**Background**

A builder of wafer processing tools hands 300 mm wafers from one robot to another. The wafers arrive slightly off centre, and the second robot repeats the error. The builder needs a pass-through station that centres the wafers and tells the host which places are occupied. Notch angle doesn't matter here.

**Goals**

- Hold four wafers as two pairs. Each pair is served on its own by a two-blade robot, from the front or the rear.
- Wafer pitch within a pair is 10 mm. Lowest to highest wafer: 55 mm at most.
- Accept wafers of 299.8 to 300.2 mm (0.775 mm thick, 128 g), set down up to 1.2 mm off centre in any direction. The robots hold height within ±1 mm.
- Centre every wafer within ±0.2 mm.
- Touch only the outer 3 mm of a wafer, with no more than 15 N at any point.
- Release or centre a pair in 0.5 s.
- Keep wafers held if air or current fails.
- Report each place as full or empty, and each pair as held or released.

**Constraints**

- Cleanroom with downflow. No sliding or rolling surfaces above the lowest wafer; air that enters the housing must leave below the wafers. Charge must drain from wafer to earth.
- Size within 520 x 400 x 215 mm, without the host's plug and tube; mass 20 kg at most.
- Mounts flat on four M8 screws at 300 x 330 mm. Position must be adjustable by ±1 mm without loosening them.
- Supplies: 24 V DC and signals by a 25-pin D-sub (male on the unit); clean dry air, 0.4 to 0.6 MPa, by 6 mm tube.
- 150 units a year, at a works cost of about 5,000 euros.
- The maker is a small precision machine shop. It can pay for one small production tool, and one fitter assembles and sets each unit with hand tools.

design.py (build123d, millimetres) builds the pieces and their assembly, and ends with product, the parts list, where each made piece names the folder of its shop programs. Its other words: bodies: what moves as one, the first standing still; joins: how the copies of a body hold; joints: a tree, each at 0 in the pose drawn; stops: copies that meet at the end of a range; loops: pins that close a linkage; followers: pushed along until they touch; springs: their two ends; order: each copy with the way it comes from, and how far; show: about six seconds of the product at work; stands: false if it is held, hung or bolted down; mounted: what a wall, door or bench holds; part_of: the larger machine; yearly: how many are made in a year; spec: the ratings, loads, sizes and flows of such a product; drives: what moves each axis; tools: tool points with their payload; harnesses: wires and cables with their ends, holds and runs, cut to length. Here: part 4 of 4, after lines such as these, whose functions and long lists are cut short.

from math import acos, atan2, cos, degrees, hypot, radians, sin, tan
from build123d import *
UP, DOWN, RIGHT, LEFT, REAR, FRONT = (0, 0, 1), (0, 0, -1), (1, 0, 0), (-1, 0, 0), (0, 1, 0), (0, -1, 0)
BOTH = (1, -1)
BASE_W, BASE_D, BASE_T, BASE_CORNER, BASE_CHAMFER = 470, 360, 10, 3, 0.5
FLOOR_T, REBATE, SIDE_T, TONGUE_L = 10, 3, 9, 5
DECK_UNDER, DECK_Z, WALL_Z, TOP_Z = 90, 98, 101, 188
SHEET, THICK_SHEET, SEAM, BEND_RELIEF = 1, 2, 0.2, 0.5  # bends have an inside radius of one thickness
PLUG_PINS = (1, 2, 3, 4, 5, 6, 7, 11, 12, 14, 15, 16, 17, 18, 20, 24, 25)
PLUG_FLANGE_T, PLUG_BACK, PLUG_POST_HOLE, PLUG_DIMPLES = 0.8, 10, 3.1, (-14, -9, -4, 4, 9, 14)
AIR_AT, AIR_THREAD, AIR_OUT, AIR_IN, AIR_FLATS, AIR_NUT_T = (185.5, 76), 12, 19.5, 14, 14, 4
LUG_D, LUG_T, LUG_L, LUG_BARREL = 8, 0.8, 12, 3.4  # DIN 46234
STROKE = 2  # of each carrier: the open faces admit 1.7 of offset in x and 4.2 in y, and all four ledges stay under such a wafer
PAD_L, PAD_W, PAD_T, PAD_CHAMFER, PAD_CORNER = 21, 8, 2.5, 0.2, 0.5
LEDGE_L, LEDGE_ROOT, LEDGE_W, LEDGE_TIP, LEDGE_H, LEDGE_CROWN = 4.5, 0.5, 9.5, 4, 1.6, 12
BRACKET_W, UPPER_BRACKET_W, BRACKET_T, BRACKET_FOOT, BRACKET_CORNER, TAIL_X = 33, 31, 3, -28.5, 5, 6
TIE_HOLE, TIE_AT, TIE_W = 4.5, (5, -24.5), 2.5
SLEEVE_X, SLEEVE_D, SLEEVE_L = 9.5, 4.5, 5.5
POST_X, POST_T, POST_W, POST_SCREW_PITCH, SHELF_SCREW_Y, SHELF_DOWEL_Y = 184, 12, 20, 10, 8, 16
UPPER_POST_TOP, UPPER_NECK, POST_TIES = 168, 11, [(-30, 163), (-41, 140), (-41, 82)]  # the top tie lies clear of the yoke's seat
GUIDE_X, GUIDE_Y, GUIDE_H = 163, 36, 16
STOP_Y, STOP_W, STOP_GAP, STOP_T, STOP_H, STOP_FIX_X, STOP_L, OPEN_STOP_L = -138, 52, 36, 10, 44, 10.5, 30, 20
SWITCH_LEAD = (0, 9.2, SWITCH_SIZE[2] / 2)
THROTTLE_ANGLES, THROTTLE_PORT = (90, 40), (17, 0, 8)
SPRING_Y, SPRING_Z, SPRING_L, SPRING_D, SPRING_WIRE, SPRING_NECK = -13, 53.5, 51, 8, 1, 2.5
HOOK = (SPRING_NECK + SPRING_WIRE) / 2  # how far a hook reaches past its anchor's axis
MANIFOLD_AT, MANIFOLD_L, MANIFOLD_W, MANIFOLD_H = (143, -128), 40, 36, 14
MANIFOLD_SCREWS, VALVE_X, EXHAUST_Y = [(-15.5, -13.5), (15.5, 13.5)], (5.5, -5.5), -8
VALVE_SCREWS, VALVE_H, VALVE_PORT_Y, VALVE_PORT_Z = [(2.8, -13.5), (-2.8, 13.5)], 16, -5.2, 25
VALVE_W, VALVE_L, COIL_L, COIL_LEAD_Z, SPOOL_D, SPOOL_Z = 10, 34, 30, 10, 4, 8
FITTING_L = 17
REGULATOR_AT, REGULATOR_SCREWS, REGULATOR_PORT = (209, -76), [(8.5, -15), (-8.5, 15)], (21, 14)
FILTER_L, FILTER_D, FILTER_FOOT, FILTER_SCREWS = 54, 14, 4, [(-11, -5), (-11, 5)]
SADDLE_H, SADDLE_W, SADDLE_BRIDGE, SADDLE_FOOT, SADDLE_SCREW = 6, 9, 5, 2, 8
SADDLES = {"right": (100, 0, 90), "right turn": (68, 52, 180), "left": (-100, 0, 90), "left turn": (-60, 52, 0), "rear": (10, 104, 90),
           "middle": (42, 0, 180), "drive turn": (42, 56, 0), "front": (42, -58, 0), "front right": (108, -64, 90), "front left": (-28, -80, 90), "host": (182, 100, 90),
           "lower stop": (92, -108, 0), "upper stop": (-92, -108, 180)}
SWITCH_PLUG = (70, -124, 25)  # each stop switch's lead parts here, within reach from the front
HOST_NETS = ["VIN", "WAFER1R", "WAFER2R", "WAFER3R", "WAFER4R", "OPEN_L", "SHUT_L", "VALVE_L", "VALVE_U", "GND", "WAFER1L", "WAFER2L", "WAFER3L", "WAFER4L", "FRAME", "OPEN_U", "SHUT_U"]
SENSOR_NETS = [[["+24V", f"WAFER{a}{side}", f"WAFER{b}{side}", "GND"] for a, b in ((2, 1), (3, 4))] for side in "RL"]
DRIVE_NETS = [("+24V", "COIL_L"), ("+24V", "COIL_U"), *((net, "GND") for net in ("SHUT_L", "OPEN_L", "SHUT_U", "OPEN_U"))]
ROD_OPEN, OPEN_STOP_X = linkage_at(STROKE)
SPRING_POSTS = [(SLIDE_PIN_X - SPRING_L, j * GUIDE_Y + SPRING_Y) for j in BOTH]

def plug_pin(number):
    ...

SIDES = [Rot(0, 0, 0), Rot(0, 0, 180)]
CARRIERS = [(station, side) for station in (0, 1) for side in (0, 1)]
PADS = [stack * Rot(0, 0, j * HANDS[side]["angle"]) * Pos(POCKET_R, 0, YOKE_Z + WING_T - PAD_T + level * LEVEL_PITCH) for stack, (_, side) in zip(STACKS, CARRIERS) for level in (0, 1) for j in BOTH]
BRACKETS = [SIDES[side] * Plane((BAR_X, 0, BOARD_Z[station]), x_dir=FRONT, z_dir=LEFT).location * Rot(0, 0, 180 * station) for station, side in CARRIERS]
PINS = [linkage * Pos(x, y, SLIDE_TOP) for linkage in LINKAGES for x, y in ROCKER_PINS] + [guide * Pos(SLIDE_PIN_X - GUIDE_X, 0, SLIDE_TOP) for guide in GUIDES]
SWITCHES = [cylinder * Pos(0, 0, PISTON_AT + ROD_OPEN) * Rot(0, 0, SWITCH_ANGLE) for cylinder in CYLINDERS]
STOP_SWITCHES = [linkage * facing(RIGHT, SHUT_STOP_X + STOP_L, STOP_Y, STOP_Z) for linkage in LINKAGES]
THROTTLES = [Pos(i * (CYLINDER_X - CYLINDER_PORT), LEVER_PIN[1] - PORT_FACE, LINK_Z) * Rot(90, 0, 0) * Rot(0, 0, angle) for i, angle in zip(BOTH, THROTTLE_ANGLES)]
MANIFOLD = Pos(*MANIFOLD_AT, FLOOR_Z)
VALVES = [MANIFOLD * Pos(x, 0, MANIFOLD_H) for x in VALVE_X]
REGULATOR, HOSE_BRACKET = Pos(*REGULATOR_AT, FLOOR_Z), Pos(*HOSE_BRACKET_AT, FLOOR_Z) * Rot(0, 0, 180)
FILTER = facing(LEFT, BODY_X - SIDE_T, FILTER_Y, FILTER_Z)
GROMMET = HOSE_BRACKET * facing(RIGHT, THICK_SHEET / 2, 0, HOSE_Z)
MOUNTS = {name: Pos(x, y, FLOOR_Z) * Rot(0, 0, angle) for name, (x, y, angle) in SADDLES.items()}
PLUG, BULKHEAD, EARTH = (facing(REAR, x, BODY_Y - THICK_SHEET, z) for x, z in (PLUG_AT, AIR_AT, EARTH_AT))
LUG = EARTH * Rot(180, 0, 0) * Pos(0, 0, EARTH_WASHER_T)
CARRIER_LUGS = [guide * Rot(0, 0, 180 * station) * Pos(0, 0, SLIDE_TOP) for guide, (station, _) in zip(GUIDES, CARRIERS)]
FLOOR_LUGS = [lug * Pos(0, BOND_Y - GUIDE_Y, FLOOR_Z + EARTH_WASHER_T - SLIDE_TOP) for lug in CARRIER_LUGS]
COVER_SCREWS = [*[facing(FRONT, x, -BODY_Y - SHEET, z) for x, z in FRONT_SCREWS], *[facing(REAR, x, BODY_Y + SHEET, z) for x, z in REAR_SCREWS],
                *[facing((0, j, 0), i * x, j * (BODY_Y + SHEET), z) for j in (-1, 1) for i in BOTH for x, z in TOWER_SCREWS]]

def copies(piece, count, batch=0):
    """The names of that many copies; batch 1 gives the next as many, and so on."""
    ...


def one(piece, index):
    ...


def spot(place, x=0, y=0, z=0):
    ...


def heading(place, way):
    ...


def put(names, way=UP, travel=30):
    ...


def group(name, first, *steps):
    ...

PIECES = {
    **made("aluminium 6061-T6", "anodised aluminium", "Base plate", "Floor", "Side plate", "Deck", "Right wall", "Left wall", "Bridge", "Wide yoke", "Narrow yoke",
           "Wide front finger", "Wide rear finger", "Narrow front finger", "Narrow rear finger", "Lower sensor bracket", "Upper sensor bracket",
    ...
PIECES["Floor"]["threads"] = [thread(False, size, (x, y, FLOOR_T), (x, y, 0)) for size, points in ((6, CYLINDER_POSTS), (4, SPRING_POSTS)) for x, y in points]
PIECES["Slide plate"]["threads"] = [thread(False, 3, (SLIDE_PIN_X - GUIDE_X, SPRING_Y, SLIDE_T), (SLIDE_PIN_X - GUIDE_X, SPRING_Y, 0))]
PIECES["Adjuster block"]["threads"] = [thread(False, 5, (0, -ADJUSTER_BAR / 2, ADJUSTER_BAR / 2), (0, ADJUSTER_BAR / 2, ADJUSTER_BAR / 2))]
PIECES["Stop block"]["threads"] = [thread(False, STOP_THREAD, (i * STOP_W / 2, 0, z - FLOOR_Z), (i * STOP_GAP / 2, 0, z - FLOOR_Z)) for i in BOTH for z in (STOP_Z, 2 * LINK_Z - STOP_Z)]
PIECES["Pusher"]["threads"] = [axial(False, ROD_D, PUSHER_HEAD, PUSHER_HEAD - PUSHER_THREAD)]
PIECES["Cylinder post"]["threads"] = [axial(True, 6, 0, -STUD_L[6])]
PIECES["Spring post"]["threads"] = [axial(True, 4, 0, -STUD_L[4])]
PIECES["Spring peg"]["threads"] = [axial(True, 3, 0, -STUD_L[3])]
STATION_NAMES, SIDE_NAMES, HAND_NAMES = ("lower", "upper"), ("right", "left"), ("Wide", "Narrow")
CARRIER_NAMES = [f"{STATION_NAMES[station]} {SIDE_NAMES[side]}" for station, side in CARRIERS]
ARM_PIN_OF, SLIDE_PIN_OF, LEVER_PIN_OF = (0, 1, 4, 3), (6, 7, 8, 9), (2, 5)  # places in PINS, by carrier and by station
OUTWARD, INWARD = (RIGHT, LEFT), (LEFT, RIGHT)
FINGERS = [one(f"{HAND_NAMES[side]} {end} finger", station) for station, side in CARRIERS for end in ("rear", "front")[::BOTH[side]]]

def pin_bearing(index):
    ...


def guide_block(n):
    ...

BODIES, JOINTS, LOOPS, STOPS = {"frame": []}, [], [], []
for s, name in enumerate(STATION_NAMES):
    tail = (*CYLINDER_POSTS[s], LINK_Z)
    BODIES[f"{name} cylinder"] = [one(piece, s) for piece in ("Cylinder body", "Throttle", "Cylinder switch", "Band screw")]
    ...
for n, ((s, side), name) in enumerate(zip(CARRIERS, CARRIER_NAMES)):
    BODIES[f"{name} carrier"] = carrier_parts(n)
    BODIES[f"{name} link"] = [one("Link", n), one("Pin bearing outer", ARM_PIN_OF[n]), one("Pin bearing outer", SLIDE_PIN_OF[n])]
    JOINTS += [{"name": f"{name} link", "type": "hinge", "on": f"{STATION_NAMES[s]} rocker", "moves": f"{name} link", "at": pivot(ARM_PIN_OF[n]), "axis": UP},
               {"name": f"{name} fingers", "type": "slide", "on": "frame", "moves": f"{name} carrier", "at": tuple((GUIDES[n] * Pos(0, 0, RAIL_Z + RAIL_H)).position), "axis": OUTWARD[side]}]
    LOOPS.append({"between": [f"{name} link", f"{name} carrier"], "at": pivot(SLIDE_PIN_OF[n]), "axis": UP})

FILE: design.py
JOINS = [
    *[[one("Floor dowel", k), one("Side plate", k // 2), "press"] for k in range(4)],
    *[[one("Deck dowel", k), one("Side plate", k), "press"] for k in range(2)],
    *[[dowel, name, "press"] for k, name in enumerate(FINGERS) for dowel in copies("Finger dowel", 2, k)],
    *[[one("Wall dowel", k), ("Right wall-1", "Left wall-1")[k // 2], "press"] for k in range(4)],
    *[[one("Shelf dowel", k), one("Shelf", k // 2), "press"] for k in range(8)],
    *[[one("Link pin", k), one("Rocker", k // 3), "press"] for k in range(6)],
    *[[one("Link pin", k), one("Slide plate", n), "press"] for n, k in enumerate(SLIDE_PIN_OF)],
    *[[one("Pin bearing outer", k), one("Link", n), "press"] for n in range(4) for k in (ARM_PIN_OF[n], SLIDE_PIN_OF[n])],
    *[[one("Pin bearing outer", k), one("Rod eye", s), "press"] for s, k in enumerate(LEVER_PIN_OF)],
    *[[one("Hub bearing outer", k), one("Rocker", k // 2), "press"] for k in range(4)],
    *[[one("Stop button", k), one("Rocker", k // 2), "press"] for k in range(4)],
    ["Hose grommet-1", "Hose bracket-1", "snap"],
    *[[one("Cylinder switch", k), one("Cylinder body", k), "clamp"] for k in range(2)],
    *[[contact, "Plug insert-1", "press"] for contact in copies("Plug contact", len(PLUG_PINS))],
    *[[one("Lead tie", side), one(piece, side), "tie"] for side in (0, 1) for piece in ("Lower sensor bracket", "Lead sleeve")],
    ["Plug insert-1", "Plug shell-1", "crimp"],
    ["Bulkhead collar-1", "Bulkhead body-1", "snap"],
    *[[one("Fork sensor", k), one("Sensor board", k // 2), "solder"] for k in range(8)],
]


def slide_steps(n):
    station, side = CARRIERS[n]
    name = f"{CARRIER_NAMES[n]} slide"
    return [group(name, one("Slide plate", n), put(one("Link pin", SLIDE_PIN_OF[n])), *([put(one("Spring peg", station))] if side == 0 else []),
                  put(one(f"{STATION_NAMES[station].title()} post", side)), put(copies("Post screw", 2, n), DOWN)),
            put(f"@{name}", (FRONT, REAR)[side] if station else UP, 140), put(copies("Slide screw", 4, n))]


def rocker_group(s):
    way = (UP, DOWN)[s]
    first, second = ([one("Hub bearing inner", k), one("Hub bearing outer", k)] for k in (2 * s, 2 * s + 1))
    return group(f"{STATION_NAMES[s]} rocker", one("Rocker", s), put(first, way), put(one("Outer spacer", s), way), put(one("Hub spacer", s), way), put(second, way),
                 put(one("Bearing retainer", s), way), put(copies("Retainer screw", 2, s), way), put(copies("Link pin", 3, s), way),
                 put(one("Stop button", 2 * s), OUTWARD[s]), put(one("Stop button", 2 * s + 1), INWARD[s]))


def link_steps(n):
    name = f"{CARRIER_NAMES[n]} link"
    return [group(name, one("Link", n), put(pin_bearing(ARM_PIN_OF[n]), DOWN), put(pin_bearing(SLIDE_PIN_OF[n]), DOWN)), put(f"@{name}")]


def cylinder_steps(s):
    name = STATION_NAMES[s]
    return [group(f"{name} rod eye", one("Rod eye", s), put(pin_bearing(LEVER_PIN_OF[s]), DOWN)),
            group(f"{name} cylinder", [one("Cylinder body", s), one("Cylinder rod", s)], {"put": [one("Cylinder switch", s)], "in_place": "wound"},
                  put(one("Band screw", s), heading(SWITCHES[s], RIGHT), 20), put(one("Throttle", s), FRONT),
                  put(one("Rod nut", s), INWARD[s]), put(one("Pusher", s), INWARD[s]), put(f"@{name} rod eye", INWARD[s])),
            put(f"@{name} cylinder"), put(one("Cylinder clip", s), FRONT, 10)]


def stack_steps(n):
    station, side = CARRIERS[n]
    name, hand, inward = CARRIER_NAMES[n], HAND_NAMES[side], INWARD[side]
    return [group(f"{name} shelf", one("Shelf", n), put(copies("Shelf dowel", 2, n), OUTWARD[side])), put(f"@{name} shelf", inward), put(copies("Shelf screw", 2, n), OUTWARD[side]),
            group(f"{name} sensor", one("Sensor board", n), put(copies("Fork sensor", 2, n), inward)),
            *[group(FINGERS[k].lower(), FINGERS[k], put(copies("Finger dowel", 2, k))) for k in (2 * n, 2 * n + 1)],
            group(f"{name} stack", one(f"{hand} yoke", station), put(copies("Wafer pad", 2, 2 * n)), put(copies("Pad screw", 4, 2 * n)), put(copies(f"{hand} spacer", 2, station)),
                  *[put(f"@{FINGERS[k].lower()}") for k in (2 * n, 2 * n + 1)], put(copies("Finger screw", 4, n)),
                  put(copies("Wafer pad", 2, 2 * n + 1)), put(copies("Pad screw", 4, 2 * n + 1)),
                  put(one(f"{STATION_NAMES[station].title()} sensor bracket", side), inward), put(copies("Bracket screw", 2, n), inward),
                  put(f"@{name} sensor", inward), put(copies("Board screw", 3, n), inward)),
            put(f"@{name} stack", UP, 115), put(copies("Yoke screw", 2, n), UP, 80)]


def stop_steps(s):
    """Through the front opening, once there are pads to gauge."""
    stops = [(f"{STATION_NAMES[s]} shut stop", [one("Stop switch", s), one("Stop plunger", s)], BOTH[s]), (f"{STATION_NAMES[s]} open stop", one("Stop screw", s), -BOTH[s])]
    return [step for k, (name, screw, i) in enumerate(stops)
            for step in (group(name, screw, put(one("Stop nut", 2 * s + k), (-i, 0, 0))), {"put": [f"@{name}"], "path": [(i * OPEN_STOP_L, 0, 0), (0, -30, 0)]})]


ORDER = [
    {"put": ["Base plate-1"]},
    *[group(f"{name} side", one("Side plate", k), put(copies("Floor dowel", 2, k), DOWN), put(one("Deck dowel", k))) for k, name in enumerate(SIDE_NAMES)],
    group("tray", "Floor-1", put("@right side"), put("@left side"), put(copies("Floor screw", 10), DOWN)),
    put("@tray"), put(copies("Clamp washer", 4)), put(copies("Clamp screw", 4)),
    *[step for n in range(4) for step in (put(one("Guide rail", n)), put(copies("Rail screw", 3, n)), put(guide_block(n), INWARD[n % 2], 90))],
    put("Air filter-1", LEFT), put(copies("Filter screw", 2), LEFT),
    *[step for n in range(4) for step in slide_steps(n)],
    put(copies("Bonding washer", 4)), put(copies("Bonding lug", 8)), put(copies("Bonding screw", 8)),
    group("hose bracket", "Hose bracket-1", put("Hose grommet-1", RIGHT, 10)), put("@hose bracket"), put(copies("Hose bracket screw", 2), UP, 80),
    put(copies("Tie saddle", len(SADDLES)), UP, 10), put(copies("Saddle screw", len(SADDLES)), UP, 10),
    put(copies("Cylinder post", 2)),
    group("valve block", "Manifold-1", put("Supply fitting-1", RIGHT), put(copies("Exhaust filter", 2), DOWN), put(copies("Solenoid valve", 2)), put(copies("Valve screw", 4))),
    put("@valve block", UP, 80), put(copies("Manifold screw", 2)), put("Regulator-1", UP, 80), put(copies("Regulator screw", 2), UP, 80), put("Pressure gauge-1", FRONT),
    put("Rocker shaft-1"), put(copies("Shaft screw", 3)), put("Stop block-1"), put(copies("Stop block screw", 2), UP, 60),
    rocker_group(0), put("@lower rocker", UP, 50), put("Rocker sleeve-1", UP, 40),
    *[step for n in range(4) for step in link_steps(n)],
    *cylinder_steps(0), *cylinder_steps(1),
    rocker_group(1), put("@upper rocker", UP, 40), put("Hub spacer-3"), put("Shaft washer-1"), put("Shaft nut-1"),
    put([one("Pin clip", k) for k, pin in enumerate(PINS) if pin.position.Y < 0], FRONT, 7),
    put([one("Pin clip", k) for k, pin in enumerate(PINS) if pin.position.Y > 0], REAR, 7),
    put(copies("Spring post", 2)), put(copies("Closing spring", 2)),  # stretched, and hooked over the anchors' heads
    put(copies("Board pillar", 4)), put("Interface board-1"), put(copies("Interface screw", 4)),
    group("panel", "Connector panel-1", put(["Plug shell-1", "Plug insert-1", *copies("Plug contact", len(PLUG_PINS))], FRONT), put(copies("Jack post", 2), REAR), put(copies("Jack nut", 2), FRONT),
          put(["Bulkhead body-1", "Bulkhead collar-1"], FRONT), put("Bulkhead nut-1", REAR),
          put("Earth washer-1", FRONT), put("Earth lug-1", FRONT), put("Earth stud-1", FRONT), put("Earth washer-2", REAR), put("Earth nut-1", REAR)),
    put("@panel", REAR), put(copies("Panel screw", 2), UP, 80),
    group("deck", "Deck-1", put(copies("Wall dowel", 4)), put(["Right wall-1", "Left wall-1"]), put([*copies("Wall screw", 8), "Panel stop screw-1"], DOWN), put("Teaching pin-1"), put(copies("Teaching pin screw", 2)),
          *[step for side in (0, 1) for step in (put([one("Duct cheek", side), one("Opposite duct cheek", side)], OUTWARD[side]), put(copies("Cheek screw", 8, side), OUTWARD[side]))],
          put(copies("Blanking screw", 4), RIGHT), put(copies("Blanking screw", 2, 2), LEFT)),
    put("@deck", UP, 100), put(copies("Deck screw", 8)),
    *[step for n in range(4) for step in stack_steps(n)],
    {"put": copies("Lead sleeve", 2), "in_place": "opened"}, {"put": copies("Lead tie", 2), "in_place": "tied"},
    *stop_steps(0), *stop_steps(1),
    put("Bridge-1"), put(copies("Bridge screw", 4)),
    put(["Grease port screw-1", "Grease port screw-3"], RIGHT), put(["Grease port screw-2", "Grease port screw-4"], LEFT),
    put("Tower cover-1", RIGHT, 70), put("Tower cover-2", LEFT, 70), put("Front cover-1", FRONT), put("Rear cover-1", REAR),
    put([one("Cover screw", k) for k, place in enumerate(COVER_SCREWS) if place.position.Y < 0], FRONT),
    put([one("Cover screw", k) for k, place in enumerate(COVER_SCREWS) if place.position.Y > 0], REAR),
    put(copies("Adjuster block", 2)), put(copies("Adjuster screw", 4)),
    *[step for k, name in enumerate(SIDE_NAMES) for step in (group(f"{name} push screw", one("Push screw", k), put(one("Push nut", k), REAR)), put(f"@{name} push screw", FRONT))],
]

# Supplies: 24 V DC, 0.1 A in use and rated 0.17 A, from the host through the D-sub plug and a 0.5 A fuse on the interface board. The host's stop button cuts it, and the fingers close.
# Host lead: plug to J1, pin 20 to the earth stud. Right and left sensor leads: J2 and J3 to two sensor boards each, 15 mA a board.
# Drive lead: J4 to both valves (17 mA each, switched by the board's transistors), and to each station's stop switch (shut) and cylinder switch (open), which are host inputs.
# Bonding leads: each slide plate to the floor, whose bare threads take the earthed panel's screws. A pad drains by its screws, the bare seats of finger and yoke, and the nickel on spacer, shelf, post and slide plate.
# Air: 0.4 to 0.6 MPa at the bulkhead, 6 mm tube through the filter and the regulator (0.35 MPa, over twice what the valves need) to the manifold, 4 mm tube from each valve to its cylinder's throttle.


def end(copy, by, place, at, out, **more):
    return {"on": copy, "by": by, "at": spot(place, *at), "out": heading(place, out), **more}


def tie(copy, place, at, along):
    return {"tie": copy, "at": spot(place, *at), "along": heading(place, along)}


def saddle_ties(*names, bundle=3.6):
    return {name: tie(one("Tie saddle", k), mount, (0, 0, SADDLE_H + bundle / 2), REAR) for k, (name, mount) in enumerate(MOUNTS.items()) if name in names}


def sensor_lead(side, saddles, trunk):
    """Laid and tied to saddles and post while the base is open. As the deck comes down, the upper branch passes the well on its post, and the lower plug is fed up through the lead hole.
    Only the two sensor plugs and the bracket's tie, all above the deck, wait for the finger stacks."""
    place, upright, flank, middle = SIDES[side], one("Upper post", side), -GUIDE_Y - POST_W / 2 - 1.2, POST_X + POST_T / 2
    return {
        "name": f"{SIDE_NAMES[side].title()} sensor lead", "after": "Panel screw-2",
        "ends": {"board": {"board": "Interface board-1", "ref": f"J{side + 2}"},
                 **{name: {"board": one("Sensor board", 2 * s + side), "ref": "J1", "after": "Yoke screw-8", "keyed": "by the length of its branch"} for s, name in enumerate(STATION_NAMES)}},
        "holds": {"bracket": {"by": one("Lead sleeve", side), "at": spot(BRACKETS[side], SLEEVE_X, TIE_AT[1], BRACKET_T + SLEEVE_D / 2), "along": UP, "after": one("Lead tie", side)},
                  "head": tie(upright, place, (middle, POST_TIES[0][0], UPPER_POST_TOP + 1.2), REAR),
                  "leg": tie(upright, place, (middle, flank, POST_TIES[1][1]), UP), "foot": tie(upright, place, (middle, flank, POST_TIES[2][1]), UP), **saddle_ties(*saddles)},
        "runs": [["lower", 5, "bracket", 122, spot(place, 158, -8, 85), spot(place, 150, 0, 50), spot(place, 125, 3, 30), saddles[0]],
                 ["upper", 66, spot(place, 163, 9, 191), spot(place, 175, 6, 183), spot(place, 187, -8, 172), "head", 44, spot(place, middle, -39, 170), spot(place, middle, flank - 1, 160), "leg", 59, "foot",
                  135, spot(place, 176, -48, 67), spot(place, 158, -30, 63), spot(place, 138, -12, 45), spot(place, 120, -3, 29), saddles[0]], [*trunk, "board"]],
        "wires": [[f"{net}>{own}" if net != own else net, f"board.{4 * s + pin}", f"{name}.{pin}", f"AWG28 {colour}", 0.02] for s, name in enumerate(STATION_NAMES)
                  for pin, (net, own, colour) in enumerate(zip(SENSOR_NETS[side][s], ("+24V", "OUT1", "OUT2", "GND"), ("red", "pink", "blue", "violet")), 1)],
    }


def bonding_lead(n):
    ends = {name: end(one("Bonding screw", k), "ring M4", place, (0, LUG_L, LUG_BARREL / 2), REAR, drawn=one("Bonding lug", k))
            for name, k, place in (("carrier", n, CARRIER_LUGS[n]), ("floor", n + len(CARRIERS), FLOOR_LUGS[n]))}
    return {"name": f"{CARRIER_NAMES[n].capitalize()} bonding lead", "after": "Bonding screw-8", "ends": ends, "runs": [["carrier", 68, spot(FLOOR_LUGS[n], 0, 25, 14), "floor"]],
            "wires": [["FRAME", "carrier.1", "floor.1", "AWG20 silicone green-yellow"]]}


def hose(name, size, first, last, *way):
    holds = {"grommet": {"by": "Hose grommet-1", "at": spot(GROMMET), "along": RIGHT}} if "grommet" in way else {}
    return {"name": name, "after": "Panel screw-2", "ends": {"a": first, "b": last}, "holds": holds, "runs": [["a", *way, "b"]],
            "cables": [{"kind": f"PU hose {size}x{ {6: 4, 4: 2.5}[size]}", "d": size, "from": "a", "to": "b"}]}


def cylinder_hose(station, *way):
    return hose(f"{STATION_NAMES[station].title()} opening hose", 4, end(one("Solenoid valve", station), "fitting", VALVES[station], (0, VALVE_PORT_Y, VALVE_PORT_Z), UP),
                end(one("Throttle", station), "fitting", THROTTLES[station], THROTTLE_PORT, RIGHT), *way)


def switch_plug(s, out, mates):
    x, y, z = SWITCH_PLUG
    return {"by": "JST SM 2", "at": (BOTH[s] * x, y, z), "out": out, "row": REAR, "mates": mates}


def stop_switch_lead(s):
    name = STATION_NAMES[s]
    return {"name": f"{name.title()} stop switch lead", "after": "Stop screw-2",
            "ends": {"switch": end(one("Stop switch", s), "lead", STOP_SWITCHES[s], (0, 0, 0), UP), "plug": switch_plug(s, INWARD[s], f"Drive lead.{name} shut")},
            "runs": [["switch", (40, 55)[s], "plug"]],
            "wires": [[net, f"plug.{pin}", f"switch.{pin}", f"AWG26 {colour}", 0.02] for pin, (net, colour) in enumerate(zip(DRIVE_NETS[2 + 2 * s], ("brown", "blue")), 1)]}


DRIVE_ENDS = {**{f"{name} valve": end(one("Solenoid valve", s), "lead", VALVES[s], (0, VALVE_L / 2 + COIL_L, COIL_LEAD_Z), REAR) for s, name in enumerate(STATION_NAMES)},
              **{f"{name} {state}": terminal for s, name in enumerate(STATION_NAMES) for state, terminal in (
                  ("shut", switch_plug(s, OUTWARD[s], f"{name.title()} stop switch lead.plug")), ("open", end(one("Cylinder switch", s), "lead", SWITCHES[s], SWITCH_LEAD, UP)))}}
HARNESSES = [
    {"name": "Host lead", "after": "Panel screw-2",
     "ends": {"plug": end("Plug insert-1", "solder", PLUG, (0, 0, -PLUG_BACK), DOWN, pins={str(n): spot(PLUG, *plug_pin(n), -PLUG_BACK) for n in PLUG_PINS}),
              "board": {"board": "Interface board-1", "ref": "J1"}, "earth": end("Earth stud-1", "ring M4", LUG, (0, LUG_L, LUG_BARREL / 2), REAR, drawn="Earth lug-1")},
     "holds": saddle_ties("host", bundle=5),
     "runs": [["plug", 70, (208, 115, 50), (201, 102, 34), "host", 75, (162, 100, 42), (149, 100, 57), "board"], ["earth", 75, (161, 138, 36), (160, 114, 30), "host"]],
     "wires": [[net, f"plug.{pin}", "earth.1", "AWG22 green-yellow"] if net == "FRAME" else [net, f"plug.{pin}", f"board.{k}", "AWG26 " + {"VIN": "red", "GND": "black"}.get(net, "white"), 0.17 if net in ("VIN", "GND") else 0.01]
               for k, (pin, net) in enumerate(zip(PLUG_PINS, HOST_NETS), 1)]},
    {"name": "Drive lead", "after": "Panel screw-2",
     "ends": {"board": {"board": "Interface board-1", "ref": "J4"}, **DRIVE_ENDS},
     "holds": saddle_ties("drive turn", "middle", "front", "front right", "front left", "lower stop", "upper stop"),
     "runs": [["board", 65, (56, 84, 48), (43, 70, 32), "drive turn", 57, "middle", 59, "front", 90, (28, -80, 28), "front left"], ["middle", 110, (52, -35, 28), (80, -63, 28), "front right"],
              ["front right", 62, (140, -62, 36), "lower valve"], ["front right", 50, (132, -66, 36), "upper valve"],
              ["front", 82, (50, -78, 27), (84, -88, 27), "lower stop", 24, "lower shut"], ["front", 70, (46, -73, 36), (60, -77, 52), "lower open"],
              ["front left", 82, (-80, -86, 27), "upper stop", 24, "upper shut"], ["front left", 65, (-46, -78, 36), (-60, -77, 46), "upper open"]],
     "wires": [[net, f"board.{2 * k + pin}", f"{name}.{pin}", f"AWG26 {colour}", 0.02] for k, (name, nets) in enumerate(zip(DRIVE_ENDS, DRIVE_NETS)) for pin, (net, colour) in enumerate(zip(nets, ("brown", "blue")), 1)]},
    stop_switch_lead(0), stop_switch_lead(1),
    sensor_lead(0, ["right", "right turn"], ["right", 75, (72, 14, 28), "right turn", 55, (72, 67, 38), (80, 77, 48)]),
    sensor_lead(1, ["left", "left turn", "rear"], ["left", 80, (-66, 14, 28), "left turn", 105, (-42, 96, 28), "rear", 85, (45, 106, 36), (66, 109, 50)]),
    hose("Inlet hose", 6, end("Bulkhead body-1", "fitting", BULKHEAD, (0, 0, -AIR_IN), DOWN), end("Air filter-1", "fitting", FILTER, (0, FILTER_L / 2, REGULATOR_PORT[1]), REAR), 56),
    hose("Filter hose", 6, end("Air filter-1", "fitting", FILTER, (0, -FILTER_L / 2, REGULATOR_PORT[1]), FRONT), end("Regulator-1", "fitting", REGULATOR, (0, *REGULATOR_PORT), REAR), 99),
    hose("Supply hose", 6, end("Regulator-1", "fitting", REGULATOR, (0, -REGULATOR_PORT[0], REGULATOR_PORT[1]), FRONT), end("Supply fitting-1", "fitting", MANIFOLD, (MANIFOLD_L / 2 + FITTING_L, 0, MANIFOLD_H / 2), RIGHT), 49),
    cylinder_hose(0, 80, (126, -124, 84)),
    cylinder_hose(1, 115, (108, -134, 81), "grommet", 145),
    *[bonding_lead(n) for n in range(len(CARRIERS))],
]

WAFER_KG, ROD_FORCE = 0.128, 12.7
product = {
    "name": "300 mm wafer transport aligner",
    "yearly": 150,
    "part_of": "wafer processing tool",
    "pieces": PIECES,
    "bodies": BODIES,
    "joins": JOINS,
    "joints": JOINTS,
    "loops": LOOPS,
    "stops": STOPS,
    "followers": [{"joint": f"{name} plunger", "between": [one("Stop plunger", s), one("Stop button", 2 * s)], "toward": 1} for s, name in enumerate(STATION_NAMES)],
    "springs": [{"copy": one("Closing spring", s), "from": ["frame", (x - HOOK, y, SPRING_Z)], "to": [f"{STATION_NAMES[s]} right carrier", (x + SPRING_L + HOOK, y, SPRING_Z)]} for s, (x, y) in enumerate(SPRING_POSTS)],
    # Air only opens: bore 8 at the regulator's 0.35 MPa gives 17.6 N, less the cylinder's return spring, against 7.8 N from the closing spring through the lever of 96 to 36
    # The closing spring alone closes, with 8.9 to 10.4 N a side at any air pressure, where two wafers that are off in y need 3.7 to 4.6 at a friction of 0.3. Seated, each pad presses with 4.9 N at most
    "drives": [{"joint": f"{name} opening", "by": [one("Cylinder body", s), one("Cylinder rod", s)], "rated": ROD_FORCE, "peak": 13.3, "speed": 50, "brake": False} for s, name in enumerate(STATION_NAMES)],
    # Each carrier bears half of two wafers on its four pads, here all on one
    "tools": [{"on": one("Wafer pad", 4 * n), "at": tuple((PADS[4 * n] * Pos(0, 0, LEDGE_H)).position), "payload_kg": WAFER_KG} for n in range(4)],
    "harnesses": HARNESSES,
    "order": ORDER,
    "show": [{"move": {f"{name} {joint}": to for name in stations for joint, to in (("opening", at), ("lost motion", 0))}, "seconds": 1} for stations in (["lower"], ["upper"], STATION_NAMES) for at in (ROD_OPEN, 0)],
    "stands": False,
    "mounted": ["Base plate-1"],
    "spec": {
        "size": [BASE_W, BASE_D, TOP_Z + SHEET],
        "grams": 18000,  # an estimate, without wafers; packed it weighs about 21 kg
        "wafer": 300, "volts": 24, "watts": 4, "bar": 6, "range_c": [15, 35],
        "mates": [[one("Wafer pad", k), "wafer pocket 300", (0, 0, PADS[k].position.Z + LEDGE_H), UP] for k in (0, 2, 8, 10)] + [["Plug shell-1", "D-sub 25"]],
        "flows": [{"of": "air", "bar": bar, "in": inlet, "out": outlet, "bore": 1.5} for s in (0, 1) for bar, inlet, outlet in (
            (6, spot(BULKHEAD, z=AIR_OUT - 2), spot(VALVES[s], z=SPOOL_Z / 2)), (3.5, spot(THROTTLES[s], z=-2), spot(MANIFOLD, VALVE_X[s], EXHAUST_Y, -FLOOR_T)))],
        # The manifold at full supply pressure, the host's socket and tube pushed in, and a carrier's whole force on each pad of a station's top level
        "loads": [{"in": "Manifold-1", "bar": 6},
                  {"on": "Plug shell-1", "newtons": 85, "way": FRONT, "at": spot(PLUG)}, {"on": "Bulkhead body-1", "newtons": 50, "way": FRONT, "at": spot(BULKHEAD)},
                  *({"on": one("Wafer pad", k), "newtons": 11, "way": heading(pad, RIGHT), "at": spot(pad, z=(LEDGE_H + PAD_T) / 2)} for k, pad in enumerate(PADS) if k % 4 > 1)],
        "work": [{"drive": f"{STATION_NAMES[s]} opening", "by": "fluid", "out": f"{name} fingers", "travel": STROKE, "newtons": 5, "rated": ROD_FORCE} for (s, _), name in zip(CARRIERS, CARRIER_NAMES)],
    },
}
